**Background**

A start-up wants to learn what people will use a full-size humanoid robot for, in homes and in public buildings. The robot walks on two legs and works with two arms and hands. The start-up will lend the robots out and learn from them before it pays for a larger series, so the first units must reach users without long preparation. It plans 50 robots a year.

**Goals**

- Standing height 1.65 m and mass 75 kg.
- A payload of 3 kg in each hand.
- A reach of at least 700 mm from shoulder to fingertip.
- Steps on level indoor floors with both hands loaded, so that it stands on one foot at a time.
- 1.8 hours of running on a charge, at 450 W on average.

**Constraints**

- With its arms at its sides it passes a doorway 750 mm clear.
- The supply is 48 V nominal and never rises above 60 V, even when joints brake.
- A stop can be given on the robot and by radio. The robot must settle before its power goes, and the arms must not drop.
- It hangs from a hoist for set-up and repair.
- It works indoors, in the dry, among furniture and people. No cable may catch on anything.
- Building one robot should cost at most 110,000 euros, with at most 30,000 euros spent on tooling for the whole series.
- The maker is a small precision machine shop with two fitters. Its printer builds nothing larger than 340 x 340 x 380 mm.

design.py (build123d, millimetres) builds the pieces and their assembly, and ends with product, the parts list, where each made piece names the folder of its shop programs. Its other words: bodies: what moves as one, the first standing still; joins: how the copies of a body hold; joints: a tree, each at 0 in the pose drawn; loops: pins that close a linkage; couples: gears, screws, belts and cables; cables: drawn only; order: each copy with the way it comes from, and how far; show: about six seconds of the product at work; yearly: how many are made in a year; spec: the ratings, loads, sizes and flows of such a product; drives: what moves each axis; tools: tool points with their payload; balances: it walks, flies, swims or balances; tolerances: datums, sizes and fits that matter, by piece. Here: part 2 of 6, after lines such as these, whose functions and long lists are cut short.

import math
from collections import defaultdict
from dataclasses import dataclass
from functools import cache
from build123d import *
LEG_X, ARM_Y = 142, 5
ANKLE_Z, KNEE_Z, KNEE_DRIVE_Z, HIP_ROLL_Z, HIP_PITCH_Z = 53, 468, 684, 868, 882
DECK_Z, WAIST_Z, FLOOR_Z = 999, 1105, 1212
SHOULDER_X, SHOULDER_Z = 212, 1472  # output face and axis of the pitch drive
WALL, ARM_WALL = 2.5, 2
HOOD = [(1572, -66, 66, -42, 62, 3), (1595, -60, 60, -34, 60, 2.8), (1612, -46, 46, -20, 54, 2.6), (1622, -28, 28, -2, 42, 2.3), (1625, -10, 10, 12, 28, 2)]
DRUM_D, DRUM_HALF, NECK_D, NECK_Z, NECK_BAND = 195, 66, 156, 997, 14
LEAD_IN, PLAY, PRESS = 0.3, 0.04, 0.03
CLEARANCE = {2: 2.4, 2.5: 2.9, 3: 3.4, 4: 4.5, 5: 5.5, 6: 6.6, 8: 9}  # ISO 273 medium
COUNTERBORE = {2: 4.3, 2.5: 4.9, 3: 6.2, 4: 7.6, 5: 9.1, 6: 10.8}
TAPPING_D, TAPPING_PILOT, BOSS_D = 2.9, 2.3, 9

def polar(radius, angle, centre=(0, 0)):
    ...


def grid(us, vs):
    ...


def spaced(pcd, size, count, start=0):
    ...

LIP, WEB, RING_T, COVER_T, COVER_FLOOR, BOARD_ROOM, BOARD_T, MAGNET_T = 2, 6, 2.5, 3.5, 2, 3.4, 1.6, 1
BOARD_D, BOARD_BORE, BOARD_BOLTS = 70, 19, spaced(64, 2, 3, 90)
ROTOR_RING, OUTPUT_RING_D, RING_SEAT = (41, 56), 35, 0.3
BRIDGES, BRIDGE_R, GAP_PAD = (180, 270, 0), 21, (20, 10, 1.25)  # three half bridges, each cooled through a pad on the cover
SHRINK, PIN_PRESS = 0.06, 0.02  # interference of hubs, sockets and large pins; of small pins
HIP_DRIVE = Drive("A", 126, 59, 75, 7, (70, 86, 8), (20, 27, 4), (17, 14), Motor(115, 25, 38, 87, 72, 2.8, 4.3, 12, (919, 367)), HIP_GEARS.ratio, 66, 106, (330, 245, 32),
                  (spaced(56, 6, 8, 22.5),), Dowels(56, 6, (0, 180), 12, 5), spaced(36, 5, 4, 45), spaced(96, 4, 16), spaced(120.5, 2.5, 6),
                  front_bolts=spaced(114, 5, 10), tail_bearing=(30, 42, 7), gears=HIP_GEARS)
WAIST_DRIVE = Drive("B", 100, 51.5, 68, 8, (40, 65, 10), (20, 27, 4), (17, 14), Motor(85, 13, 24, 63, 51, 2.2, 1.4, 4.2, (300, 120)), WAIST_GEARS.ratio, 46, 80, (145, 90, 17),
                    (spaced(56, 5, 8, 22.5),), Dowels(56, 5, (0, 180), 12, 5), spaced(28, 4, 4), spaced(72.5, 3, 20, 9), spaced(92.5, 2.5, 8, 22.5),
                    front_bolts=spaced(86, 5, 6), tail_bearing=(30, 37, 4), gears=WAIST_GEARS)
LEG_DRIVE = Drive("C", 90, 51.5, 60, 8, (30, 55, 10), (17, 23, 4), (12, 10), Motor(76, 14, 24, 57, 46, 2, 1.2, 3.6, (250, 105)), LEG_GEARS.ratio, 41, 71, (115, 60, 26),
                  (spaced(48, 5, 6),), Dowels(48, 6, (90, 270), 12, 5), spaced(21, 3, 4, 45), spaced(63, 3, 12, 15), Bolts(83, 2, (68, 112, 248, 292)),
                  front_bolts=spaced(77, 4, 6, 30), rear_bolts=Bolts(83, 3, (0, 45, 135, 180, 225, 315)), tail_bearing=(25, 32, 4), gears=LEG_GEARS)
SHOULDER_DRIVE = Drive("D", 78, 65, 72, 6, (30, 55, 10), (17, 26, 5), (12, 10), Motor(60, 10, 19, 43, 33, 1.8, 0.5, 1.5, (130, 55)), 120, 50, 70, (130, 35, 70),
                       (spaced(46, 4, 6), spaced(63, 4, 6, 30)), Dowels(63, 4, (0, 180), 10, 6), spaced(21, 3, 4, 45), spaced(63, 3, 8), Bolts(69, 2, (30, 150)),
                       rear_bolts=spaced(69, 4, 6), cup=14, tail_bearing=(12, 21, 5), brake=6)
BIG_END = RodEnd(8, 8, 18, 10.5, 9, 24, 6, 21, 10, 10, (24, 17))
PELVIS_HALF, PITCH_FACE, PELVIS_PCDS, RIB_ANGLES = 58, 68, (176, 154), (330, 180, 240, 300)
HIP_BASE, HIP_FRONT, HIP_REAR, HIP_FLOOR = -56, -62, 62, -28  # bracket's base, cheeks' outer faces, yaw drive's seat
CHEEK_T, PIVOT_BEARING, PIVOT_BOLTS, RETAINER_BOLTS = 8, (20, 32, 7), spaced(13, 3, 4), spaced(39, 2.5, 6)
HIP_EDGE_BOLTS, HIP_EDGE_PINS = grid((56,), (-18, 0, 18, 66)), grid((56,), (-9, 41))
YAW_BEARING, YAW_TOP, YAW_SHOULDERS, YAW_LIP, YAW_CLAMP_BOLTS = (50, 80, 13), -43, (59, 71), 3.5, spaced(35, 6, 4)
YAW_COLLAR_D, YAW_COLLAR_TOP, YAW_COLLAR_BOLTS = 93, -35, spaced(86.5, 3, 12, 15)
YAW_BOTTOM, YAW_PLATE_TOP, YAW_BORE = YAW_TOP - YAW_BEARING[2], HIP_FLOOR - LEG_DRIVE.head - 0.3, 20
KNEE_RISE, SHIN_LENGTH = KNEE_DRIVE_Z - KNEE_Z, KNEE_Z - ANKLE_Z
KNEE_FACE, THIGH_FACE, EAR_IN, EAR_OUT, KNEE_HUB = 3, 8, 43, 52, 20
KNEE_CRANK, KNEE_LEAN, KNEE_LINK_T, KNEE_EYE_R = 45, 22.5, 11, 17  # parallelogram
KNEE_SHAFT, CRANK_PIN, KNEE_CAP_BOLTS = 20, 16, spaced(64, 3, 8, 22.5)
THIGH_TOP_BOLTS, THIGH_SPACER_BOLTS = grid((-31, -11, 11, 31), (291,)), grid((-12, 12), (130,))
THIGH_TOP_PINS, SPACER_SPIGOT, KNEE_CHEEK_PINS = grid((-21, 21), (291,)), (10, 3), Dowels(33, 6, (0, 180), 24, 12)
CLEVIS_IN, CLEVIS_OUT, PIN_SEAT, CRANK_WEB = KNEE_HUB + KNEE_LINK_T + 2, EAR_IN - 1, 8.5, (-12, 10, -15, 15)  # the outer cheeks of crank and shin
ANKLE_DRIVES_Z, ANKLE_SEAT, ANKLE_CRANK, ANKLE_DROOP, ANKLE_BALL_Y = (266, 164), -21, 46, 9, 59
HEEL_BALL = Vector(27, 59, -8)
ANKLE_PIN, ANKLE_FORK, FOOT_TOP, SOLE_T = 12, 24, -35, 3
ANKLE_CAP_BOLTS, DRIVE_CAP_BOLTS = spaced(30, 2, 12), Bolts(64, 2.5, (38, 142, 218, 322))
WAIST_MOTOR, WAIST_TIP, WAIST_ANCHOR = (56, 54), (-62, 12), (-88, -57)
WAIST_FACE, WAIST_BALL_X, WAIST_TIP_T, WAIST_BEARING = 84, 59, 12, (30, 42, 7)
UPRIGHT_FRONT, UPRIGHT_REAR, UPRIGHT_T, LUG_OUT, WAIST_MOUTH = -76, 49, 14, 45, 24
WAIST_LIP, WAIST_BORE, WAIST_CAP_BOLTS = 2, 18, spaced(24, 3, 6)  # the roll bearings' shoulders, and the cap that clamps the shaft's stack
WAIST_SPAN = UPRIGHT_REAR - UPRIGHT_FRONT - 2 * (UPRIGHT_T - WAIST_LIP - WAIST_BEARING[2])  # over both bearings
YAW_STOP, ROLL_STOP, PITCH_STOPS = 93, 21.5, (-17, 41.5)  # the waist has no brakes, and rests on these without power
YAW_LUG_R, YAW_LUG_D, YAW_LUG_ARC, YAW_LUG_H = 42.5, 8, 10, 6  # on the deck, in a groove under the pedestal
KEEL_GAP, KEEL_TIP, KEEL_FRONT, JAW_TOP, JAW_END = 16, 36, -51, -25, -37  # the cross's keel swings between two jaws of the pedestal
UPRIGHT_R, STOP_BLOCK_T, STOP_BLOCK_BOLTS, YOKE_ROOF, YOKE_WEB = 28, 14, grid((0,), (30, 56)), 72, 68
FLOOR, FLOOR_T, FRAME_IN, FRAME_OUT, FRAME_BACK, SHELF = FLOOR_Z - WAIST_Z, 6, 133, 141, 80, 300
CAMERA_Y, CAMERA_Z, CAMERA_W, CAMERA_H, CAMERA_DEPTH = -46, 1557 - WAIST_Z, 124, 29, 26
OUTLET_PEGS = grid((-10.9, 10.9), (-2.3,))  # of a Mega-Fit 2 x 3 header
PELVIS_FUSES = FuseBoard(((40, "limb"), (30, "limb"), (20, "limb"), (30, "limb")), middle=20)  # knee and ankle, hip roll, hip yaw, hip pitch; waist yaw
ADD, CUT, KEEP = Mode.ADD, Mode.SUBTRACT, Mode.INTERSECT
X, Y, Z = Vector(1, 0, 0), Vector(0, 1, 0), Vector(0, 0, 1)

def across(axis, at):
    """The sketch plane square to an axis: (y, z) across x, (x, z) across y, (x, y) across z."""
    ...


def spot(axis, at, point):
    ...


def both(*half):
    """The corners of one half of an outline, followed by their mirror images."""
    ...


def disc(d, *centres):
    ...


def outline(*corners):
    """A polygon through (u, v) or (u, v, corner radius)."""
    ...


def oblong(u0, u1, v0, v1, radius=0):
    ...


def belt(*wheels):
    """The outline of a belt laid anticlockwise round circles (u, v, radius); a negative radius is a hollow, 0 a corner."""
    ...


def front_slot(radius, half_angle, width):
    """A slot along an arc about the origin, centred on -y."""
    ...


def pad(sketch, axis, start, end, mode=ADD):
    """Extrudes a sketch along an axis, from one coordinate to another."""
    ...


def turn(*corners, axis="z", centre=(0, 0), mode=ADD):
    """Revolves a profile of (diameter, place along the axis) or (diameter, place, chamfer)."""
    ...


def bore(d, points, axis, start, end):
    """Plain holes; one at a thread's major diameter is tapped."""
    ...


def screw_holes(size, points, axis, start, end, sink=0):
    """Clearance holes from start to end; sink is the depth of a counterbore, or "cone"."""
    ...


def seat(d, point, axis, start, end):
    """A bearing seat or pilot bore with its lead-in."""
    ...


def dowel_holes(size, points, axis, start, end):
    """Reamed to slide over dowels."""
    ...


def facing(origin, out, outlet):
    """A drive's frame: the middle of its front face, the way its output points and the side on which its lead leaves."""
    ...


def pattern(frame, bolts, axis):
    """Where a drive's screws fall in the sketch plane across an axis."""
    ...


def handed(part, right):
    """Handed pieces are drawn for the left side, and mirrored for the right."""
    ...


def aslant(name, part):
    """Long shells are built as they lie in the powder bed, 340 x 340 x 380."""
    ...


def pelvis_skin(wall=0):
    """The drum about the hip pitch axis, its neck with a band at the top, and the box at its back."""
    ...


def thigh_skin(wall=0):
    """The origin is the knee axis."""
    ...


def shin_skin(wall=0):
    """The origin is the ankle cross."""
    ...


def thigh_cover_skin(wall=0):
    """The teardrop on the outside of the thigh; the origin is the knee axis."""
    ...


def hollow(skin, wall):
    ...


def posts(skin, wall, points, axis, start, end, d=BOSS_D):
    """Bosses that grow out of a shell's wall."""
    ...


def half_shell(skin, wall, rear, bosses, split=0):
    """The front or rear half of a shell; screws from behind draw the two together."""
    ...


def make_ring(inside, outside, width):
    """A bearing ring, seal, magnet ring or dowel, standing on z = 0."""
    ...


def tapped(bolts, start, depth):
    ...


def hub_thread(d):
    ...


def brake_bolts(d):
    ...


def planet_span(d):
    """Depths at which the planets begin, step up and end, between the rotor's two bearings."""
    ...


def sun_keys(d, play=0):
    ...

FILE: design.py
def make_rotor_shaft(d):
    """A hollow shaft for a strain wave set. For a planetary one, a cup round the gear case, whose hub runs in the case's bearing and is pressed and keyed on the sun."""
    shaft_d, magnets_d, collar_d = d.rotor_bearing[0], d.motor.bore - PLAY, d.motor.bore + 3
    with BuildPart() as shaft:
        if d.cup:
            front, (_, tail_d, tail_w), hole = -d.gear_at - hub_thread(d) - 0.6, d.tail_bearing, d.tube[0] + 0.8
            floor = tail_w + 0.5 - d.hub_end
            turn((hole, front), (shaft_d, front, LEAD_IN), (shaft_d, -d.web_at - d.rotor_bearing[2]), (shaft_d + 2, -d.web_at - d.rotor_bearing[2]), (shaft_d + 2, -d.rotor_at),
                 (magnets_d, -d.rotor_at, LEAD_IN), (magnets_d, -d.rotor_end), (collar_d, -d.rotor_end), (collar_d, -d.hub_end), (tail_d, -d.hub_end, LEAD_IN),
                 (tail_d, floor), (tail_d - 1.4, floor), (tail_d - 1.4, floor + 0.6), (hole, floor + 0.6))
        else:
            end, (hub_d, _, width), (ring_in, ring_out), land = planet_span(d)[2], d.tail_bearing, ROTOR_RING, -d.hub_end - RING_SEAT
            rim = [(collar_d, -d.rotor_end), (collar_d, land + 1), (ring_out, land + 1)] if collar_d > ring_out else [(ring_out, -d.rotor_end)]  # 1.2 clear of the driver's screws
            turn((magnets_d - 4, -d.rotor_at), (magnets_d, -d.rotor_at, LEAD_IN), (magnets_d, -d.rotor_end), *rim, (ring_out, land), (ring_in - PLAY, land), (ring_in - PLAY, land - 0.6),
                 (OUTPUT_RING_D + 2, land - 0.6), (OUTPUT_RING_D + 2, RING_SEAT - d.hub_end), (shaft_d - PRESS, RING_SEAT - d.hub_end), (shaft_d - PRESS, -end, LEAD_IN),
                 (hub_d, -end), (hub_d, -end - width), (hub_d + 2.4, -end - width), (hub_d + 2.4, 3 - d.hub_end), (magnets_d - 4, 3 - d.hub_end))
            pad(sun_keys(d, PIN_PRESS), "z", -end, land, CUT)
    return shaft.part


def make_stator(d):
    m = d.motor
    over, outer, inner = (m.length - m.stack) / 2, m.od - 2 * m.rim, m.gap_d + 2.6
    front, back = -d.stack_at, -d.stack_at - m.stack
    with BuildPart() as stator:
        turn((m.gap_d, front), (inner, front), (inner, front + over, 1), (outer, front + over, 1), (outer, front), (m.od, front),
             (m.od, back), (outer, back), (outer, back - over, 1), (inner, back - over, 1), (inner, back), (m.gap_d, back))
        if d.brake:
            bore(1.6, [(m.coil_r, 0)], "z", front + over, back - over)  # sleeve in a slot, for the brake's lead
    return stator.part


def make_brake_magnet(d):
    top, hub = -d.web_at - WEB, d.rotor_bearing[0] + 6
    with BuildPart() as magnet:
        turn((hub, top), (d.motor.gap_d + 1, top), (d.motor.gap_d + 1, top - d.brake + 1.2), (hub, top - d.brake + 1.2))
        tapped(brake_bolts(d), top, -3.5)
    return magnet.part


def make_brake_disc(d):
    back, hub = -d.rotor_at, d.rotor_bearing[0] + 2 - SHRINK
    face = -d.web_at - WEB - d.brake + 1
    with BuildPart() as plate:
        turn((hub, back), (hub + 3, back), (hub + 3, face - 1), (d.motor.gap_d, face - 1), (d.motor.gap_d, face), (hub + 3, face), (hub + 3, face + 4), (hub, face + 4))
    return plate.part


def make_drive_cover(d):
    ledge, floor = -d.board_at - BOARD_T, COVER_FLOOR - d.length
    room = d.motor.od - (10 if d.cup else 3)
    with BuildPart() as cover:
        turn((d.tube[0] + 1, -d.length), (d.od, -d.length), (d.od, -d.end_at), (d.motor.od - 0.1, -d.end_at), (d.motor.od - 0.1, ledge), (room, ledge), (room, floor), (d.tube[0] + 1, floor))
        if not d.cup:
            for angle in d.board_bolts.angles:
                pad(belt(*((*polar(d.board_bolts.pcd / 2 + out, angle), 2.75) for out in (0, 3))), "z", floor, ledge)
        tapped(d.board_bolts, ledge, -d.length - ledge)
        screw_holes(d.cover_bolts.size, d.cover_bolts.points, "z", -d.length, -d.end_at, cover_sink(d))
        if d.rear_bolts:
            screw_holes(d.rear_bolts.size, d.rear_bolts.points, "z", -d.length, -d.end_at)
    return cover.part


def cover_sink(d):
    return 2.1 if d.rear_bolts else 0


SUPPLY_LEADS, CAN_LEAD, THERMISTOR_LEAD, PHASE_LEADS = [(-21.5, -21), (-14.5, -26)], (15, -26.5), (22, -22), [polar(31, angle) for angle in BRIDGES]
LEAD_HOLE, FLAT_LEAD = 3, 0.9  # supply and phases are copper braids of 4 mm2, 0.9 x 6


def make_driver_board():
    with BuildPart() as board:
        turn((BOARD_BORE, 0), (BOARD_D, 0), (BOARD_D, BOARD_T), (BOARD_BORE, BOARD_T))
        bore(2.2, BOARD_BOLTS.points, "z", 0, BOARD_T)
        bore(LEAD_HOLE, SUPPLY_LEADS + PHASE_LEADS, "z", 0, BOARD_T)
    return board.part


def make_gap_pad():
    with BuildPart() as gap_pad:
        Box(*GAP_PAD, align=(Align.CENTER, Align.CENTER, Align.MIN))
    return gap_pad.part


def make_ring_driver(d):
    """A bought ring-shaped servo drive, with its power stage and encoder heads."""
    inside, outside = d.tube[0] + 2, d.motor.od - 1
    with BuildPart() as board:
        turn((inside, 0), (outside, 0), (outside, BOARD_T), (inside, BOARD_T))
        with BuildSketch(Plane.XY.offset(BOARD_T)):
            with PolarLocations((inside + outside - 9) / 4, 6):
                Rectangle((outside - inside - 9) / 3, outside / 8)
        extrude(amount=2)
        bore(2.2, d.board_bolts.points, "z", 0, BOARD_T)
    return board.part


LEG_PLUGS, ARM_PLUGS, FUSE_HOLDER = (14, 20, 42), (8, 8.5, 25), (14, 16, 30)  # width, height and length, mated


def make_plug_pair(width, height, length):
    """A keyed plug, latched in its socket; it lies on z = 0, and its leads leave along x."""
    with BuildPart() as pair:
        pad(oblong(-length / 2, length / 6, -width / 2, width / 2), "z", 0, height - 1.5)
        pad(oblong(length / 6, length / 2, 0.5 - width / 2, width / 2 - 0.5), "z", 0.5, height - 2)
        pad(oblong(0, 0.4 * length, -width / 5, width / 5), "z", height - 2, height)  # latch
    return pair.part


def make_fuse_holder():
    width, height, length = FUSE_HOLDER
    with BuildPart() as holder:
        pad(oblong(-length / 2, length / 2, -width / 2, width / 2, 2), "z", 0, height - 4)
        pad(oblong(-10, 10, -5, 5, 2), "z", height - 4, height)  # cap
    return holder.part


# ================================================================ pelvis: the origin is the middle of the hip pitch axis
DECK = DECK_Z - HIP_PITCH_Z
PITCH_SEAT = facing((PITCH_FACE, 0, 0), X, Y)
WAIST_YAW_SEAT = facing((0, 0, DECK), Z, Y)
DECK_BOLTS = [polar(PELVIS_PCDS[0] / 2, a) for a in (60, 90, 120)] + [polar(PELVIS_PCDS[1] / 2, 90)]
RIB_OUT, RIB_COVER_X, IMU_BOLTS = DRUM_D / 2 - WALL - 1, (-35, 35), grid((-16, 16), (-82,))
PELVIS_BOSSES, BUS_BOARD, SERVICE_SOCKET = grid((-68, 68), (106,)), Vector(0, 111.5, 43), (7, -14)


def make_pelvis_side():
    d, rim = HIP_DRIVE, DRUM_D - 2 * WALL - 0.6
    with BuildPart() as plate:
        turn((d.od + 0.1, PELVIS_HALF, 0.5), (rim, PELVIS_HALF), (rim, DRUM_HALF, 0.5), (d.od + 10, DRUM_HALF), (d.od + 10, PITCH_FACE + 5, 1),
             (d.head_d + 2, PITCH_FACE + 5), (d.head_d + 2, PITCH_FACE), (d.od + 0.1, PITCH_FACE), axis="x")
        screw_holes(5, pattern(PITCH_SEAT, d.front_bolts, "x"), "x", PITCH_FACE + 5, PITCH_FACE, "cone")
        screw_holes(4, [point for pcd in PELVIS_PCDS for point in spaced(pcd, 4, 12).points], "x", DRUM_HALF, PELVIS_HALF, 4.2)
    return plate.part


def make_pelvis_deck():
    d = WAIST_DRIVE
    with BuildPart() as deck:
        pad(disc(118), "z", 70, DECK + 5)
        pad(oblong(-PELVIS_HALF, PELVIS_HALF, -70, 70), "z", 60, DECK + 5, KEEP)
        pad(outline(*both((20, -61, 10), (PELVIS_HALF, -48, 3), (PELVIS_HALF, 48, 3), (20, 61, 10))), "z", 70, 80)
        seat(d.od + 0.1, (0, 0), "z", 70, DECK)
        bore(d.head_d + 2, [(0, 0)], "z", DECK, DECK + 5)
        screw_holes(5, pattern(WAIST_YAW_SEAT, d.front_bolts, "z"), "z", DECK + 5, DECK, "cone")
        pad(oblong(-14, 14, 40, 70), "z", 70, 82, CUT)  # way for the drive's lead
        pad(front_slot(YAW_LUG_R, YAW_LUG_ARC, YAW_LUG_D), "z", DECK + 5, DECK + 5 + YAW_LUG_H)  # yaw stop
        for s in (1, -1):
            bore(4, DECK_BOLTS, "x", s * PELVIS_HALF, s * (PELVIS_HALF - 8.5))
    return deck.part


def make_pelvis_rib():
    with BuildPart() as rib:
        pad(oblong(71, RIB_OUT, -5, 5), "x", -PELVIS_HALF, PELVIS_HALF)
        for s in (1, -1):
            bore(4, [(pcd / 2, 0) for pcd in PELVIS_PCDS], "x", s * PELVIS_HALF, s * (PELVIS_HALF - 8))
        bore(3, grid(RIB_COVER_X, (0,)), "y", RIB_OUT, RIB_OUT - 7)
        bore(3, [(x, -y) for x, y in IMU_BOLTS], "z", -5, 5)
    return rib.part


def make_pelvis_cover(rear):
    with BuildPart() as cover:
        add(half_shell(pelvis_skin, WALL, rear, PELVIS_BOSSES))
        over_rib = Plane(Rot(RIB_ANGLES[2 + rear], 0, 0) * across("y", RIB_OUT).location)
        with BuildSketch(over_rib):
            with Locations(*grid(RIB_COVER_X, (0,))):
                Circle(BOSS_D / 2)
        extrude(amount=-2)
        with BuildSketch(over_rib):
            with Locations(*grid(RIB_COVER_X, (0,))):
                Circle(CLEARANCE[3] / 2)
        extrude(amount=-5, mode=CUT)
        with BuildSketch(over_rib.offset(-3)):
            with Locations(*grid(RIB_COVER_X, (0,))):
                Circle(COUNTERBORE[3] / 2)
        extrude(amount=-3, mode=CUT)
        way, top = 1 if rear else -1, NECK_Z - HIP_PITCH_Z
        pad((disc(NECK_D - 2) - disc(119)) & oblong(-90, 90, 0, way * 90), "z", top - WALL, top)
        if rear:
            holes = [(u, v + BUS_BOARD.Z) for u, v in PELVIS_FUSES.holes]
            pad(disc(7, *holes), "y", BUS_BOARD.Y, 120.5)
            bore(TAPPING_PILOT, holes, "y", BUS_BOARD.Y, BUS_BOARD.Y + 8.5)
        else:
            pad(oblong(-43, 43, -80, -31, 7), "y", -110, -52, CUT)  # window
            pad(disc(20, SERVICE_SOCKET), "z", -DRUM_D / 2, 7 - DRUM_D / 2)
            bore(12.3, [SERVICE_SOCKET], "z", -110, -90)
    return cover.part


def make_service_socket():
    with BuildPart() as socket:
        turn((0, 12), (12, 12), (12, 0), (26, 0), (26, -3), (15, -3), (15, -10), (11, -10), (11, -4), (0, -4))
    return socket.part


def make_box_unit(width, depth, height, holes, size):
    """A bought unit in a box, with a foot plate that takes its screws."""
    with BuildPart() as unit:
        pad(oblong(-width / 2, width / 2, -depth / 2, depth / 2, 2), "z", 0, height)
        reach = max(u for u, _ in holes) + 4
        pad(oblong(-reach, reach, -depth / 2, depth / 2, 2), "z", 0, 2)
        screw_holes(size, holes, "z", 2, 0)
    return unit.part


# ================================================================ hip: the origin is where the roll and yaw axes cross
HIP_RISE = HIP_PITCH_Z - HIP_ROLL_Z
HIP_OUTPUT = Pos(-LEG_X, 0, HIP_RISE) * PITCH_SEAT
HIP_BACK = PITCH_FACE + HIP_DRIVE.head - 1 - LEG_X
ROLL_SEAT = facing((0, HIP_REAR, 0), -Y, spot("y", 0, polar(1, 126)))
ROLL_BOLTS = [p for p in pattern(ROLL_SEAT, HIP_DRIVE.front_bolts, "y") if p[0] > HIP_BASE + 5]
BLOCK_BOLTS = [p for p in HIP_DRIVE.outputs[0].points if p[1] > HIP_FLOOR + 5]
YAW_SEAT, CHEEK_WAY = facing((0, 0, HIP_FLOOR), -Z, Vector(polar(1, 240))), (-46, 53)
BLOCK_IN, BLOCK_FRONT = LEG_DRIVE.od / 2 + 0.5, HIP_FRONT + CHEEK_T + 1


def pivot_seat(axis, face, way):
    """The seat of a pivot bearing in a cheek, and the smaller hole through the lip behind it."""
    seat(PIVOT_BEARING[1], (0, 0), axis, face, face + way * PIVOT_BEARING[2])
    bore(PIVOT_BEARING[1] - 3, [(0, 0)], axis, face, face + way * CHEEK_T)


def pivot_root(axis, face, way):
    seat(PIVOT_BEARING[0] + PLAY, (0, 0), axis, face, face + way * 2)
    bore(3, PIVOT_BOLTS.points, axis, face, face + way * 8)


def make_hip_bracket(right):
    with BuildPart() as bracket:
        inner = HIP_FRONT + CHEEK_T
        pad(outline((HIP_BACK, HIP_REAR), (HIP_BACK, -42, 6), (-34, HIP_FRONT, 20), (40, HIP_FRONT), (40, inner), (-33, inner, 12), (HIP_BASE, -39, 11), (HIP_BASE, HIP_REAR)), "z", -41, 77)
        pad(outline((-75, -41), (40, -41, 14), (40, 34, 36), (-30, 48, 40), (-55, 77), (-75, 77)), "y", -70, 70, KEEP)
        pad(outline((-70, -45), (-46, -45), (-28, -28, 12), (28, -28, 12), (46, -45), (70, -45), (70, 77), (-28, 77, 50), (-70, 42)), "x", -75, 45, KEEP)
        seat(HIP_DRIVE.head_d + PLAY, (0, HIP_RISE), "x", HIP_BACK, HIP_BACK + 1)
        bore(24, [(0, HIP_RISE)], "x", HIP_BACK, HIP_BASE)
        screw_holes(6, pattern(HIP_OUTPUT, HIP_DRIVE.outputs[0], "x"), "x", HIP_BASE, HIP_BACK, 6.2)
        dowel_holes(HIP_DRIVE.pins.size, pattern(HIP_OUTPUT, HIP_DRIVE.pins, "x"), "x", HIP_BACK, HIP_BACK + 7.5)
        screw_holes(5, HIP_EDGE_BOLTS, "x", HIP_BACK, HIP_BASE, 6.2)
        dowel_holes(4, HIP_EDGE_PINS, "x", HIP_BACK, HIP_BASE)
        pivot_seat("y", HIP_FRONT, 1)
        bore(RETAINER_BOLTS.size, RETAINER_BOLTS.points, "y", HIP_FRONT, inner)
    return handed(bracket.part, right)


def make_hip_cheek(right):
    with BuildPart() as cheek:
        pad(belt((0, 0, HIP_DRIVE.od / 2), (HIP_BASE, 75, 0), (HIP_BASE, -44, 0)), "y", HIP_REAR - 12, HIP_REAR)
        bore(94, [(0, 0)], "y", HIP_REAR - 12, HIP_REAR - 5)
        bore(HIP_DRIVE.head_d + 2, [(0, 0)], "y", HIP_REAR - 5, HIP_REAR)
        screw_holes(5, ROLL_BOLTS, "y", HIP_REAR - 12, HIP_REAR, 6.5)
        bore(5, HIP_EDGE_BOLTS, "x", HIP_BASE, HIP_BASE + 7.5)
        bore(4 - PIN_PRESS, HIP_EDGE_PINS, "x", HIP_BASE, HIP_BASE + 6)
        bore(16, [CHEEK_WAY], "y", HIP_REAR - 12, HIP_REAR)  # cable way
    return handed(cheek.part, right)


def make_hip_block():
    back = HIP_REAR - HIP_DRIVE.head + 1
    with BuildPart() as block:
        half = [(14, BLOCK_FRONT, 0), (23, -52, -9), (0, 0, YAW_COLLAR_D / 2), (40, 41, -9), (31, back, 0)]
        pad(belt(*half, *((-u, v, r) for u, v, r in reversed(half))), "z", HIP_FLOOR - 6, HIP_FLOOR)
        pad(belt((0, 0, 40), (-40, HIP_FLOOR - 0.5, -9), (-31, HIP_FLOOR - 6, 0), (31, HIP_FLOOR - 6, 0), (40, HIP_FLOOR - 0.5, -9)), "y", BLOCK_IN, back)
        pad(belt((0, 0, 14), (-14, HIP_FLOOR - 6, 0), (14, HIP_FLOOR - 6, 0)), "y", BLOCK_FRONT, -BLOCK_IN)
        pad(disc(YAW_COLLAR_D), "z", YAW_COLLAR_TOP, HIP_FLOOR - 6)
        pad(disc(YAW_BEARING[1] - PLAY), "z", YAW_TOP, YAW_COLLAR_TOP)  # centres the collar and clamps the outer ring
        bore(YAW_SHOULDERS[1], [(0, 0)], "z", YAW_TOP, YAW_TOP + 1)
        bore(HIP_DRIVE.head_d + PLAY, [(0, 0)], "y", back, back - 1)
        screw_holes(6, BLOCK_BOLTS, "y", BLOCK_IN, back, 6.2)
        dowel_holes(HIP_DRIVE.pins.size, HIP_DRIVE.pins.points, "y", BLOCK_IN, back)
        bore(LEG_DRIVE.head_d + 2, [(0, 0)], "z", YAW_TOP, HIP_FLOOR)
        bore(YAW_COLLAR_BOLTS.size, YAW_COLLAR_BOLTS.points, "z", YAW_COLLAR_TOP, HIP_FLOOR)
        bore(11, pattern(YAW_SEAT, LEG_DRIVE.front_bolts, "z"), "z", YAW_TOP, YAW_COLLAR_TOP)
        screw_holes(4, pattern(YAW_SEAT, LEG_DRIVE.front_bolts, "z"), "z", YAW_COLLAR_TOP, HIP_FLOOR, "cone")
        pivot_root("y", BLOCK_FRONT, 1)
    return block.part


def make_yaw_collar():
    foot = YAW_BOTTOM - YAW_LIP
    with BuildPart() as collar:
        turn((YAW_BEARING[1], YAW_COLLAR_TOP, 0.5), (YAW_COLLAR_D, YAW_COLLAR_TOP), (YAW_COLLAR_D, foot, LEAD_IN), (YAW_SHOULDERS[1], foot), (YAW_SHOULDERS[1], YAW_BOTTOM), (YAW_BEARING[1], YAW_BOTTOM))
        screw_holes(YAW_COLLAR_BOLTS.size, YAW_COLLAR_BOLTS.points, "z", foot, YAW_COLLAR_TOP)
    return collar.part


def make_yaw_plate():
    """Clamps the inner ring on the thigh head. It stands clear of the drive's flange, whose dowels pass it the torque alone."""
    pins = LEG_DRIVE.pins
    with BuildPart() as plate:
        turn((YAW_BORE, YAW_TOP, 0.5), (YAW_SHOULDERS[0], YAW_TOP, LEAD_IN), (YAW_SHOULDERS[0], YAW_PLATE_TOP, 0.5), (YAW_BORE, YAW_PLATE_TOP, 0.5))
        bore(YAW_CLAMP_BOLTS.size, YAW_CLAMP_BOLTS.points, "z", YAW_TOP, YAW_PLATE_TOP)
        bore(pins.size - PIN_PRESS, spaced(pins.pcd, pins.size, 4, 45).points, "z", YAW_TOP, YAW_PLATE_TOP)  # a pair for each side
    return plate.part


def make_pivot():
    """A stub axle; z = 0 is the cheek's outer face."""
    with BuildPart() as pivot:
        turn((0, -CHEEK_T - 3), (PIVOT_BEARING[0], -CHEEK_T - 3, 0.5), (PIVOT_BEARING[0], 0), (24, 0), (24, 0.5), (28, 0.5), (28, 4, 0.5), (0, 4))
        screw_holes(3, PIVOT_BOLTS.points, "z", 4, -CHEEK_T - 3)
    return pivot.part


def make_pivot_retainer():
    with BuildPart() as ring:
        turn((29, 0), (46, 0), (46, 3, 0.8), (29, 3))
        screw_holes(RETAINER_BOLTS.size, RETAINER_BOLTS.points, "z", 3, 0)
    return ring.part


# ================================================================ thigh: the origin is the knee axis
THIGH_TOP = HIP_ROLL_Z + YAW_BOTTOM - KNEE_Z  # the shoulder under the yaw bearing
THIGH_RIM, YAW_SCREW_SEAT = THIGH_TOP - 6, THIGH_TOP - 20.5
THIGH_STEP, THIGH_NECK, THIGH_ANCHOR, KNEE_END = 116, 304, (0, 324), EAR_OUT + 0.2
KNEE_SEAT = facing((KNEE_FACE, 0, KNEE_RISE), X, -Y)
KNEE_PIN = polar(KNEE_CRANK, 90 + KNEE_LEAN)
KNEE_LEVER = Plane((KNEE_HUB, 0, 0), (0, *KNEE_PIN), X).location
THIGH_BOSSES = [(-48, 302), (-59, 122), (40, 318)]
THIGH_COVER_BOSSES, KNEE_VENT = [(22, 272), (16, 70)], (34, 215)


def knee_bush_seat(way):
    seat(KNEE_SHAFT + 2, (0, 0), "x", way * EAR_IN, way * EAR_OUT)


def make_thigh_head():
    top = THIGH_TOP + YAW_BEARING[2]
    with BuildPart() as head:
        turn((0, THIGH_NECK), (66, THIGH_NECK), (66, THIGH_TOP - 1), (YAW_SHOULDERS[0], THIGH_TOP - 1), (YAW_SHOULDERS[0], THIGH_TOP), (YAW_BEARING[0], THIGH_TOP), (YAW_BEARING[0], top), (0, top))
        pad(outline((THIGH_FACE, -38), (24, -38, 4), (EAR_IN, -20), (EAR_IN, 20), (24, 38, 4), (THIGH_FACE, 38)), "z", 280, THIGH_NECK)
        bore(YAW_BORE, [(0, 0)], "z", top, 280)
        pad(oblong(-40, 0, -7, 7), "z", THIGH_NECK, THIGH_NECK + 13, CUT)  # cable way
        screw_holes(YAW_CLAMP_BOLTS.size, YAW_CLAMP_BOLTS.points, "z", 280, top, YAW_SCREW_SEAT - 280)
        bore(5 - PIN_PRESS, THIGH_TOP_PINS, "x", THIGH_FACE, THIGH_FACE + 8)
        bore(6, THIGH_TOP_BOLTS, "x", THIGH_FACE, THIGH_FACE + 12)
        bore(6, THIGH_TOP_BOLTS[1:3], "x", EAR_IN, EAR_IN - 13)
        for s in (1, -1):
            bore(3, [THIGH_ANCHOR], "y", s * 33, s * 26)
    return head.part


def make_thigh_frame():
    d = HIP_DRIVE
    with BuildPart() as frame:
        pad(belt((0, 0, 40), (80, 110, -40), (0, KNEE_RISE, d.od / 2 + 5), (38, THIGH_NECK, 0), (-38, THIGH_NECK, 0), (0, KNEE_RISE, d.od / 2 + 5), (-80, 110, -40)), "x", -EAR_OUT, THIGH_FACE)
        pad(oblong(-90, 90, -50, THIGH_STEP), "x", -EAR_IN, THIGH_FACE, CUT)
        pad(oblong(-90, 90, 190, 320), "x", -EAR_OUT, -8, CUT)
        bore(d.od + 0.1, [(0, KNEE_RISE)], "x", -EAR_OUT, KNEE_FACE)
        bore(d.head_d + 2, [(0, KNEE_RISE)], "x", KNEE_FACE, THIGH_FACE)
        pad(oblong(-33, 33, 123, 146, 9), "x", -EAR_OUT, -10, CUT)
        pad(oblong(-18, 18, 48, 100, 12), "x", -EAR_OUT, -EAR_IN, CUT)
        screw_holes(5, pattern(KNEE_SEAT, d.front_bolts, "x"), "x", THIGH_FACE, KNEE_FACE, "cone")
        screw_holes(6, THIGH_TOP_BOLTS, "x", -8, THIGH_FACE, 6)
        dowel_holes(5, THIGH_TOP_PINS, "x", -8, THIGH_FACE)
        bore(6, THIGH_SPACER_BOLTS, "x", THIGH_FACE, -10)
        dowel_holes(SPACER_SPIGOT[0], THIGH_SPACER_BOLTS, "x", THIGH_FACE, THIGH_FACE - SPACER_SPIGOT[1] - 0.5)
        knee_bush_seat(-1)
        bore(3, KNEE_CAP_BOLTS.points, "x", -EAR_OUT, -EAR_IN)
    return frame.part


def make_thigh_plate():
    """Carries the outer ends of the knee shaft and the crank, and stands in front of both crank pins all the way round."""
    with BuildPart() as plate:
        pad(belt((0, 0, 40), (64, 150, -40), (0, KNEE_RISE, 40), (0, 286, 20), (0, KNEE_RISE, 40), (-64, 150, -40)), "x", EAR_IN, EAR_OUT)
        pad(oblong(-16, 16, 58, 108, 12), "x", EAR_IN, EAR_OUT, CUT)
        screw_holes(6, THIGH_TOP_BOLTS[1:3] + THIGH_SPACER_BOLTS, "x", EAR_OUT, EAR_IN, "cone")
        dowel_holes(SPACER_SPIGOT[0], THIGH_SPACER_BOLTS, "x", EAR_IN, EAR_IN + SPACER_SPIGOT[1] + 0.5)
        knee_bush_seat(1)
        seat(KNEE_SHAFT + 2, (0, KNEE_RISE), "x", EAR_IN, EAR_OUT)
    return plate.part


def make_thigh_spacer():
    """Its spigots line the plate's bushes up with the frame."""
    (spigot_d, spigot), length = SPACER_SPIGOT, EAR_IN - THIGH_FACE
    with BuildPart() as spacer:
        turn((CLEARANCE[6], -spigot), (spigot_d, -spigot, LEAD_IN), (spigot_d, 0), (15, 0), (15, length), (spigot_d, length), (spigot_d, length + spigot, LEAD_IN), (CLEARANCE[6], length + spigot))
    return spacer.part


def make_knee_crank():
    """A clevis between the drive's bearing and a bush in the thigh plate. In its drive's frame; the arm points along x."""
    d, (face, inner, outer, end) = HIP_DRIVE, (x - KNEE_FACE for x in (KNEE_HUB, CLEVIS_IN, CLEVIS_OUT, EAR_OUT))
    screws = d.outputs[0].points
    with BuildPart() as crank:
        pad(belt((0, 0, 41), (KNEE_CRANK, 0, 15)), "z", d.head - 1, face)
        pad(oblong(*CRANK_WEB), "z", face, inner)
        pad(belt((0, 0, 20), (*screws[-1], 9), (KNEE_CRANK, 0, 15), (*screws[0], 9)), "z", inner, outer)
        pad(disc(KNEE_SHAFT), "z", outer, end)
        seat(d.head_d + PLAY, (0, 0), "z", d.head - 1, d.head)
        screw_holes(6, screws, "z", outer, d.head, outer - face + 6.2)
        dowel_holes(d.pins.size, d.pins.points, "z", d.head, d.head + d.pins.proud + 1.5)
        seat(CRANK_PIN - PRESS, (KNEE_CRANK, 0), "z", outer, face - PIN_SEAT)
    return crank.part


def make_knee_cheek():
    """Dowelled to the shin, whose face is z = 0, it holds the outer end of the lower crank pin; the arm points along x."""
    inner, outer, pins = CLEVIS_IN - KNEE_HUB, CLEVIS_OUT - KNEE_HUB, KNEE_CHEEK_PINS
    ahead, behind = pins.points
    with BuildPart() as cheek:
        pad(belt((*behind, 6), (0, 0, 17), (*ahead, 6), (0, 0, 17)), "z", 0, inner)
        pad(belt((*behind, 6), (0, 0, 17), (KNEE_CRANK, 0, 14), (0, 0, 17)), "z", inner, outer)
        seat(KNEE_SHAFT + PLAY, (0, 0), "z", outer, 0)
        dowel_holes(pins.size, pins.points, "z", 0, outer)
        seat(CRANK_PIN - PRESS, (KNEE_CRANK, 0), "z", outer, inner)
    return cheek.part


def make_knee_link():
    """Bowed forward, to pass the hubs of crank and shin at both ends of the travel."""
    with BuildPart() as link:
        pad(belt((0, 0, KNEE_EYE_R), (22, 42, -26), (22, KNEE_RISE - 42, -26), (0, KNEE_RISE, KNEE_EYE_R), (3, KNEE_RISE - 42, 35), (3, 42, 35)), "x", -KNEE_LINK_T / 2, KNEE_LINK_T / 2)
        bore(CRANK_PIN + 2, [(0, 0), (0, KNEE_RISE)], "x", -KNEE_LINK_T, KNEE_LINK_T)
    return link.part


def make_crank_pin():
    """In double shear; z = 0 is the inner cheek's face. Peak torque at either end of the stroke puts 17.4 kN on it: 64 MPa in its seats, 175 in bending."""
    top = CLEVIS_IN - KNEE_HUB + PIN_SEAT
    with BuildPart() as pin:
        turn((0, -PIN_SEAT), (CRANK_PIN, -PIN_SEAT, 0.5), (CRANK_PIN, top, 0.5), (0, top))
        bore(6, [(0, 0)], "z", top, top - 9)  # for a puller
    return pin.part


def make_knee_shaft():
    with BuildPart() as shaft:
        turn((0, -KNEE_END), (KNEE_SHAFT, -KNEE_END, 1), (KNEE_SHAFT, KNEE_END), (26, KNEE_END), (26, EAR_OUT + 2, 0.5), (0, EAR_OUT + 2))
        bore(6, [(0, 0)], "z", -KNEE_END, 14 - KNEE_END)
    return shaft.part


def make_knee_washer():
    with BuildPart() as washer:
        turn((0, 0), (26, 0), (26, 5, 0.5), (0, 5))
        screw_holes(6, [(0, 0)], "z", 5, 0, "cone")
    return washer.part


def make_knee_spacer():
    length, hole = EAR_IN - 1 - KNEE_HUB, KNEE_SHAFT + 0.1
    with BuildPart() as spacer:
        turn((hole, 0, LEAD_IN), (34, 0, 0.5), (34, length - 2), (27, length - 2), (27, length), (hole, length, LEAD_IN))
    return spacer.part


def make_knee_cap():
    with BuildPart() as cap:
        turn((37, 0), (76, 0), (76, 7, 1), (30, 7), (30, 9.5, 0.8), (0, 9.5), (0, 5.8), (28, 5.8), (28, 1), (37, 1))
        screw_holes(3, KNEE_CAP_BOLTS.points, "z", 7, 0, 3)
    return cap.part


@cache
def thigh_half(rear):
    with BuildPart() as shell:
        add(half_shell(thigh_skin, WALL, rear, THIGH_BOSSES))
        pad(oblong(-42.5, 42.5, -90, 150 if rear else 45, 16), "y", -120, 120, CUT)  # the shin swings through here
        pad(disc(200), "z", THIGH_RIM, THIGH_RIM + 50, CUT)  # the yaw collar stands here
        bore(77, [(0, 0)], "x", -70, -EAR_IN)
        bore(30, [(0, 0)], "x", 70, EAR_IN)
        add(posts(thigh_skin, WALL, [THIGH_ANCHOR], "y", 33 if rear else -33, 99 if rear else -99))  # bears on the thigh head
        if rear:
            pad(belt((0, HIP_ROLL_Z - KNEE_Z, 64), (-60, 370, 17)), "y", 0, 90, CUT)  # passes under the hip cheek
            bore(CLEARANCE[3], [THIGH_ANCHOR], "y", 30, 40)
            bore(COUNTERBORE[3], [THIGH_ANCHOR], "y", 36, 70)
            pad(disc(BOSS_D, *THIGH_COVER_BOSSES), "x", 55, 61)
            bore(CLEARANCE[3], THIGH_COVER_BOSSES, "x", 50, 61)
            bore(COUNTERBORE[3], THIGH_COVER_BOSSES, "x", 50, 58)
            bore(38, [KNEE_VENT], "x", 50, 70)  # air to the knee drive
            pad(oblong(-42.5, 42.5, 100, 216, 10) + oblong(30, 70, 106, 194, 10), "y", 44, 120, CUT)  # the ankle crank and its rod fold in here
    return shell.part


def make_thigh_shell(rear, right):
    return aslant("Thigh shell rear" if rear else "Thigh shell front", handed(thigh_half(rear), right))


@cache
def thigh_cover():
    with BuildPart() as cover:
        add(hollow(thigh_cover_skin, WALL))
        add(posts(thigh_cover_skin, WALL, THIGH_COVER_BOSSES, "x", 61, 90))
        bore(TAPPING_PILOT, THIGH_COVER_BOSSES, "x", 61, 68)
        for y in (-12, 12, 36):  # vents
            pad(oblong(y - 4, y + 4, 105 + y, 255, 3.9), "x", 69, 90, CUT)
    return cover.part


def make_thigh_cover(right):
    return handed(thigh_cover(), right)


# ================================================================ shin and foot: the origin is the ankle cross
ANKLE_SEATS = [facing((0, ANKLE_SEAT + LEG_DRIVE.length, z), Y, side) for z, side in zip(ANKLE_DRIVES_Z, (-Z, Z))]
PACK_FRONT, PACK_BACK, PACK_RING, PACK_MIDDLE = -22, 20, -25, sum(ANKLE_DRIVES_Z) / 2
FAIRING_BOLTS, FAIRING_JOINT = [(0, 88), (0, 378)], 100
BRACKET_Y, BRACKET_T, FOOT_BOLTS_X = 19, 9, (-6, 6)
FOOT = both((20, -130, 12), (45, -94, 20), (45, -58, 25), (27, -20, 6), (15, -17, 5), (15, 12, 5), (25, 19, 6), (25, 46, 10), (44, 64, 5), (44, 88, 5))

def make_shin_frame():
    d, pin = LEG_DRIVE, (KNEE_PIN[0], SHIN_LENGTH + KNEE_PIN[1])
    centres = grid((0,), ANKLE_DRIVES_Z)
    with BuildPart() as frame:
        pad(outline(*both((ANKLE_FORK, 42, 18), (ANKLE_FORK, -30), (36, -30), (36, 28, 30), (14, 74, 20), (14, 95, 20), (55, 137, 50), (55, 295, 50), (KNEE_HUB, 332, 25), (KNEE_HUB, 480))), "y", -40, 30)
        pad(belt((0, 0, 21), (48, 45, -40), (PACK_BACK, 100, 0), (PACK_BACK, SHIN_LENGTH - 30, 0), (0, SHIN_LENGTH, 22), (*pin, 14), (PACK_FRONT, SHIN_LENGTH, 0), (PACK_FRONT, 30, 0)), "x", -60, 60, KEEP)
        pad(disc(d.od + 4, *centres), "y", PACK_RING, PACK_FRONT)
        for centre, at in zip(centres, ANKLE_SEATS):
            seat(d.od + 0.1, centre, "y", PACK_BACK, ANKLE_SEAT)
            screw_holes(3, pattern(at, d.rear_bolts, "y"), "y", PACK_RING, ANKLE_SEAT)
            bore(DRIVE_CAP_BOLTS.size, pattern(at, DRIVE_CAP_BOLTS, "y"), "y", PACK_RING, ANKLE_SEAT)
        bore(50, centres, "y", PACK_RING, ANKLE_SEAT)
        pad(oblong(-11, 11, PACK_MIDDLE - 16, PACK_MIDDLE + 16, 9), "y", PACK_RING, PACK_BACK, CUT)  # way for both drives' leads
        pad(oblong(-13, 13, 322, 388, 9), "y", -14, PACK_BACK + 5, CUT)
        screw_holes(3, FAIRING_BOLTS, "y", PACK_BACK, PACK_FRONT, PACK_BACK - PACK_FRONT - 3)
        bore(KNEE_SHAFT + PLAY, [(0, SHIN_LENGTH)], "x", -30, 30)
        for s in (1, -1):  # the cheek goes on the outer side of either leg
            seat(CRANK_PIN - PRESS, pin, "x", s * KNEE_HUB, s * (KNEE_HUB - PIN_SEAT))
            bore(KNEE_CHEEK_PINS.size - PIN_PRESS, pattern(Pos(0, 0, SHIN_LENGTH) * KNEE_LEVER, KNEE_CHEEK_PINS, "x"), "x", s * KNEE_HUB, s * (KNEE_HUB - KNEE_CHEEK_PINS.proud))
        bore(ANKLE_PIN + 2, [(0, 0)], "x", -40, 40)
    return frame.part


@cache
def shin_fairing():
    with BuildPart() as fairing:
        add(hollow(shin_skin, WALL))
        pad(outline((50, -10), (24, 12), (-35, 100, 60), (-35, 345, 80), (-19, 395, 40), (-19, 470), (50, 470)), "x", -60, 60, CUT)
        pad(oblong(-ANKLE_FORK, ANKLE_FORK, -60, 45, 20), "y", -80, 50, CUT)  # arch
        pad(oblong(-36.5, 36.5, -21.5, 60), "y", 0, 50, CUT)  # slides over the frame's ears
        pad(outline((0, SHIN_LENGTH - 12), (-17, SHIN_LENGTH - 12), (-42, SHIN_LENGTH + 30), (-42, SHIN_LENGTH + 60), (0, SHIN_LENGTH + 60)), "x", -40, 40, CUT)  # knee lever
        add(posts(shin_skin, WALL, FAIRING_BOLTS, "y", PACK_FRONT, -100))
        bore(TAPPING_PILOT, FAIRING_BOLTS, "y", PACK_FRONT, PACK_FRONT - 8)
    return fairing.part


def make_shin_fairing(upper):
    with BuildPart() as piece:
        split(shin_fairing(), Plane.XY.offset(FAIRING_JOINT), Keep.TOP if upper else Keep.BOTTOM)  # two prints, bonded and filled before painting
    return piece.part


def make_ankle_drive_cap():
    with BuildPart() as cap:
        turn((54, 0), (73, 0), (73, 8, 1), (0, 8), (0, 6), (54, 6))
        screw_holes(DRIVE_CAP_BOLTS.size, DRIVE_CAP_BOLTS.points, "z", 8, 0, 1.5)
    return cap.part


def make_ankle_crank():
    """In its drive's frame; the arm points along x."""
    d = LEG_DRIVE
    boss = ANKLE_BALL_Y - BIG_END.half - ANKLE_SEAT - d.length
    with BuildPart() as crank:
        pad(belt((0, 0, 33), (ANKLE_CRANK, 0, 9)), "z", d.head - 1, d.head + 5)
        pad(disc(14, (ANKLE_CRANK, 0)), "z", d.head, boss)
        seat(d.head_d + PLAY, (0, 0), "z", d.head - 1, d.head)
        screw_holes(5, d.outputs[0].points, "z", d.head + 5, d.head, "cone")
        dowel_holes(d.pins.size, d.pins.points, "z", d.head, d.head + 5)
        bore(28, [(0, 0)], "z", d.head, boss)
        bore(BIG_END.bolt, [(ANKLE_CRANK, 0)], "z", d.head - 1, boss)
    return crank.part


def make_ankle_cross():
    with BuildPart() as cross:
        pad(oblong(-14, 14, -14, 14, 2), "y", 1.05 - BRACKET_Y, BRACKET_Y - 1.05)
        pad(disc(19), "x", 1 - ANKLE_FORK, ANKLE_FORK - 1)
        bore(ANKLE_PIN - PRESS, [(0, 0)], "x", -ANKLE_FORK, ANKLE_FORK)
        bore(ANKLE_PIN - 2 - PRESS, [(0, 0)], "y", -BRACKET_Y, BRACKET_Y)
    return cross.part


def make_ankle_bracket():
    """Drawn as the front one."""
    front = -BRACKET_Y - BRACKET_T
    with BuildPart() as bracket:
        pad(belt((0, 0, 18.5), (-15, -19, -4), (-15, FOOT_TOP + 8, -4), (-20, FOOT_TOP + 4, 0), (-20, FOOT_TOP, 0), (20, FOOT_TOP, 0), (20, FOOT_TOP + 4, 0), (15, FOOT_TOP + 8, -4), (15, -19, -4)), "y", front, -BRACKET_Y)
        seat(ANKLE_PIN, (0, 0), "y", -BRACKET_Y, front)
        bore(2, ANKLE_CAP_BOLTS.points, "y", front, front + 4.5)
        bore(5, grid(FOOT_BOLTS_X, (front + BRACKET_T / 2,)), "z", FOOT_TOP, FOOT_TOP + 11)
    return bracket.part


def make_ankle_cap():
    with BuildPart() as cap:
        turn((4.5, 0), (37, 0), (37, 2.5, 0.5), (22, 2.5), (22, 4, 1), (4.5, 4))
        screw_holes(2, ANKLE_CAP_BOLTS.points, "z", 2.5, 0)
    return cap.part


def make_heel_post():
    half = HEEL_BALL.X - BIG_END.half
    with BuildPart() as post:
        pad(belt((HEEL_BALL.Y, HEEL_BALL.Z, 9), (HEEL_BALL.Y - 14, FOOT_TOP, 0), (HEEL_BALL.Y + 14, FOOT_TOP, 0)), "x", -11, 11)
        pad(disc(14, (HEEL_BALL.Y, HEEL_BALL.Z)), "x", -half, half)
        bore(BIG_END.bolt, [(HEEL_BALL.Y, HEEL_BALL.Z)], "x", -half, half)
        bore(5, grid(FOOT_BOLTS_X, (HEEL_BALL.Y,)), "z", FOOT_TOP, FOOT_TOP + 11)
    return post.part


FOOT_BOLTS = [(x, y) for y in (-BRACKET_Y - BRACKET_T / 2, BRACKET_Y + BRACKET_T / 2, HEEL_BALL.Y) for x in FOOT_BOLTS_X]
SOLE_ENDS = ((-140, -62), (66, 100))


def make_foot():
    under = SOLE_T - ANKLE_Z
    with BuildPart() as foot:
        pad(outline(*FOOT), "z", under, FOOT_TOP)
        chamfer(foot.edges().group_by(Axis.Z)[-1], 1.5)
        pad(oblong(-50, 50, SOLE_ENDS[0][1], SOLE_ENDS[1][0]), "z", under, under + 1.5, CUT)  # arch
        screw_holes(5, FOOT_BOLTS, "z", under, FOOT_TOP, 8.5)
    return foot.part


def make_sole(heel):
    with BuildPart() as sole:
        pad(outline(*FOOT) & oblong(-50, 50, *SOLE_ENDS[heel]), "z", 0, SOLE_T)
    return sole.part


def make_power_board(b):
    with BuildPart() as board:
        pad(oblong(-b.width / 2, b.width / 2, -b.height / 2, b.height / 2), "z", 0, BOARD_T)
        bore(3.2, b.holes, "z", 0, BOARD_T)
        bore(3, [(x + u, y + v * side) for _, _, (x, y), side in b.branches for u, v in OUTLET_PEGS], "z", 0, BOARD_T)
        bore(2.4, [(x + b.holder[0] * side, y + b.holder[1] * side) for _, _, (x, y), side in b.branches], "z", 0, BOARD_T)
    return board.part


# ================================================================ waist and torso: the origin is the waist cross
PEDESTAL_FOOT = DECK_Z + WAIST_DRIVE.head - WAIST_Z
CRANK_SEAT = facing((WAIST_FACE, *WAIST_MOTOR), -X, Y)
WAIST_CRANK, WAIST_LINK = math.dist(WAIST_MOTOR, WAIST_TIP), math.dist(WAIST_TIP, WAIST_ANCHOR)
LUG_IN, STRAP_X, FLOOR_TOP = LUG_OUT - CHEEK_T, 120, FLOOR + FLOOR_T
YOKE_BOLTS, SEAT_BOLTS_Y, STRAP_BOLTS_Y, BATTERY_BOLTS = grid((-26, 26), (28, 48, 70)), (20, 92), (6, 98), grid((-102, 102), (-45, -12))
FRAME_X = (FRAME_IN + FRAME_OUT) / 2
FRAME_BOLTS_Y, SHELF_BOLTS, BACK_BOLTS_Z = (-12, 16, 44, 68), grid((-15, 20, 55), (SHELF + 4,)), (135, 210, 285)
SHOULDER_SEAT = facing((SHOULDER_X - SHOULDER_DRIVE.head, ARM_Y, SHOULDER_Z - WAIST_Z), X, -Z)
COMPUTERS, COMPUTER_HOLES, BACK_T = grid((-60, 60), (185,)), tuple(grid((-50, 50), (-40, 40))), 4
SHELF_BOARD, CONTACTOR, SPEAKER, UNIT_HOLES = Vector(0, 48, SHELF + 14), Vector(82, 38, SHELF + 8), Vector(85, -12, SHELF + 8), tuple(grid((-27, 27), (0,)))
RADIO, STOP_RELAY, CHOPPER, WIDE_HOLES = Vector(-85, -12, SHELF + 8), Vector(-68, 4, SHELF), Vector(70, 8, SHELF), tuple(grid((-52, 52), (0,)))  # the last two hang under the shelf
LIFTING_POSTS, POST_D, POST_TOP = grid((-122, 122), (68,)), 20, 426
PANEL_BUTTONS, CHARGE_SOCKET, BUTTON_D = grid((-46, 46), (335,)), (0, 290), 16
MAST_T, MAST_BOLTS, CAMERA_BOLTS, MAST_Y = 3, grid((-20, 20), (-4,)), grid((-22.5, 22.5), (CAMERA_Z,)), CAMERA_Y + CAMERA_DEPTH
TORSO_SPLIT, TORSO_BOSSES, BACK_ANCHORS = ARM_Y, grid((-100, 100), (413,)) + grid((-154, 154), (285,)), grid((-122, 122), (128, 205, 270))
PANEL_TABS, TORSO_FANS, STOP_BUTTON, HATCH_TOP = grid((-122, 122), (110, 200)), grid((-60, 60), (262,)), (0, 335), 228
FAN_Y, FAN_HOLES, STOP_Y, HEAD_BOLTS = 144, grid((-20, 20), (-20, 20)), 160, grid((-40, 40), (-70, 82))
TRUNK_WAY, MAGNET_D, DOME_RING, DOME_MAGNETS, HOOD_MAGNETS = (0, 96), 6, 16, grid((-79, 79), (-30, 42)), grid((-58.5, 58.5), (5,))
MAGNET_POCKET, HOOD_FOOT = MAGNET_D + 0.3, HOOD[0][0]
COLLAR_VENT = (6, 54, -8.5, -5.5, 1.4)  # a slot on each side, along the dome's rim
LID_D, LID_T, LID_SEAM = 86, 1.5, -27  # on the outer end of each waist drive


def make_waist_pedestal():
    inner_front, inner_rear = UPRIGHT_FRONT + UPRIGHT_T, UPRIGHT_REAR - UPRIGHT_T
    with BuildPart() as pedestal:
        pad(outline(*both((36, -99), (36, -58, 12), (56, -26, 25), (56, 24, 25), (34, UPRIGHT_REAR))), "z", PEDESTAL_FOOT - 1, 30)
        pad(outline(*both((60, -105), (60, -88), (48, -88), (48, -62), (42, -62), (42, -45), (UPRIGHT_R, -45), (UPRIGHT_R, UPRIGHT_R, UPRIGHT_R - 0.1))), "y", -110, 60, KEEP)
        pad(outline((-52, -105), (60, -105), (60, 35), (inner_rear, 35), (inner_rear, -45), (inner_front, -45), (inner_front, 35), (UPRIGHT_FRONT, 35), (UPRIGHT_FRONT, -45), (-105, -45), (-105, -84), (-52, -84)), "x", -70, 70, KEEP)
        for s in (1, -1):  # the nose is a lattice
            pad(outline((s * 60, -35), (s * 60, -100), (s * 8, -100)), "y", -105, -84, CUT)
            pad(outline((s * 5, -48, 2.2), (s * 33, -48, 2.2), (s * 33, -62, 5.5), (s * 21, -77, 2.2)), "y", -105, -94.5, CUT)
        pad(outline((0, -49, 2.2), (-18, -81, 2.2), (18, -81, 2.2)), "y", -105, -94.5, CUT)
        bore(12, [(0, -72)], "y", -105, -30)
        bore(68, [(0, 0)], "z", PEDESTAL_FOOT + 11, 30)
        bore(22, [(0, 0)], "z", PEDESTAL_FOOT, 0)
        seat(WAIST_DRIVE.head_d + PLAY, (0, 0), "z", PEDESTAL_FOOT - 1, PEDESTAL_FOOT)
        screw_holes(5, WAIST_DRIVE.outputs[0].points, "z", PEDESTAL_FOOT + 11, PEDESTAL_FOOT)
        dowel_holes(WAIST_DRIVE.pins.size, WAIST_DRIVE.pins.points, "z", PEDESTAL_FOOT, PEDESTAL_FOOT + 6.5)
        bore(WAIST_BEARING[1] - 4, [(0, 0)], "y", UPRIGHT_FRONT, UPRIGHT_REAR)
        seat(WAIST_BEARING[1], (0, 0), "y", UPRIGHT_FRONT, inner_front - WAIST_LIP)
        seat(WAIST_BEARING[1], (0, 0), "y", UPRIGHT_REAR, inner_rear + WAIST_LIP)
        bore(10, [WAIST_ANCHOR], "x", -40, 40)
        pad(oblong(-UPRIGHT_R, UPRIGHT_R, inner_front, JAW_END) - oblong(-KEEL_GAP, KEEL_GAP, inner_front, 0, KEEL_FRONT - inner_front - 0.5), "z", -45, JAW_TOP)  # roll stops
        reach = YAW_LUG_ARC + YAW_STOP - math.degrees(0.5 / YAW_LUG_R)
        pad(front_slot(YAW_LUG_R, reach, YAW_LUG_D + 1), "z", PEDESTAL_FOOT - 1, PEDESTAL_FOOT - WAIST_DRIVE.head + 5.5 + YAW_LUG_H, CUT)  # yaw stops
    return pedestal.part


def waist_keel():
    """At either roll stop, a flank lies flat on a jaw of the pedestal."""
    flank = polar(KEEL_GAP, -ROLL_STOP)
    with BuildSketch() as keel:
        add(disc(43) + outline(*both(polar(KEEL_TIP, -90 - ROLL_STOP, flank), flank)))
        fillet(keel.vertices().sort_by(Axis.Y)[2:4], 8.5)
    return keel.sketch


def make_waist_cross():
    with BuildPart() as cross:
        pad(belt((0, 0, 22), (LUG_IN - 1, -14, 0), (LUG_IN - 1, 14, 0), (0, 0, 22), (1 - LUG_IN, 14, 0), (1 - LUG_IN, -14, 0)), "y", -16, 16)
        pad(disc(43), "y", UPRIGHT_FRONT + UPRIGHT_T + 1, UPRIGHT_REAR - UPRIGHT_T - 1)
        pad(disc(34), "y", UPRIGHT_FRONT + UPRIGHT_T, UPRIGHT_REAR - UPRIGHT_T)
        pad(waist_keel(), "y", KEEL_FRONT, -16)
        seat(WAIST_BEARING[0] + PIN_PRESS, (0, 0), "y", UPRIGHT_FRONT + UPRIGHT_T, UPRIGHT_REAR)
        for s in (1, -1):
            pivot_root("x", s * (LUG_IN - 1), -s)
    return cross.part


def make_waist_shaft():
    """The hollow roll shaft, a sliding fit in the cross; z = 0 is its shoulder on the front bearing."""
    with BuildPart() as shaft:
        turn((WAIST_BORE, -WAIST_SPAN), (WAIST_BEARING[0], -WAIST_SPAN, 0.5), (WAIST_BEARING[0], 0), (34, 0), (34, 1), (40, 1), (40, 6, 1.5), (24, 6, 2), (24, -WAIST_MOUTH), (WAIST_BORE, -WAIST_MOUTH))
        tapped(WAIST_CAP_BOLTS, -WAIST_SPAN, 8)
    return shaft.part


def make_waist_spacer():
    return make_ring(WAIST_BEARING[0] + 0.1, 34, WAIST_LIP)


def make_waist_cap():
    with BuildPart() as cap:
        turn((WAIST_BORE - 1, 0), (34, 0), (34, 3, 0.5), (WAIST_BORE - 1, 3))
        screw_holes(WAIST_CAP_BOLTS.size, WAIST_CAP_BOLTS.points, "z", 3, 0)
    return cap.part


def make_anchor_pin():
    """One half of the cross shaft; z = 0 is the side of the pedestal's nose."""
    top = WAIST_BALL_X - BIG_END.half - 36
    with BuildPart() as pin:
        turn((0, -24), (10 + SHRINK, -24, 0.8), (10 + SHRINK, 0), (18, 0), (18, 4, 0.5), (14, 4), (14, top - 3), (12, top), (0, top))
        bore(BIG_END.bolt, [(0, 0)], "z", top, top - 9)
    return pin.part


def make_torso_yoke():
    with BuildPart() as yoke:
        pad(belt((0, 0, 23), (80, 58, 0), (80, FLOOR, 0), (18, FLOOR, 0), (3, 82, -15)), "x", -LUG_OUT, LUG_OUT)
        pad(oblong(-LUG_IN, LUG_IN, -50, YOKE_ROOF, 12), "y", -40, YOKE_WEB, CUT)
        pad(oblong(-LUG_IN, LUG_IN, -50, 48, 11), "y", 60, 90, CUT)
        for s in (1, -1):
            pivot_seat("x", s * LUG_OUT, -s)
        bore(6, YOKE_BOLTS, "z", FLOOR, FLOOR - 12)
        screw_holes(6, STOP_BLOCK_BOLTS, "z", FLOOR, YOKE_ROOF, FLOOR - YOKE_ROOF - 28)
    return yoke.part
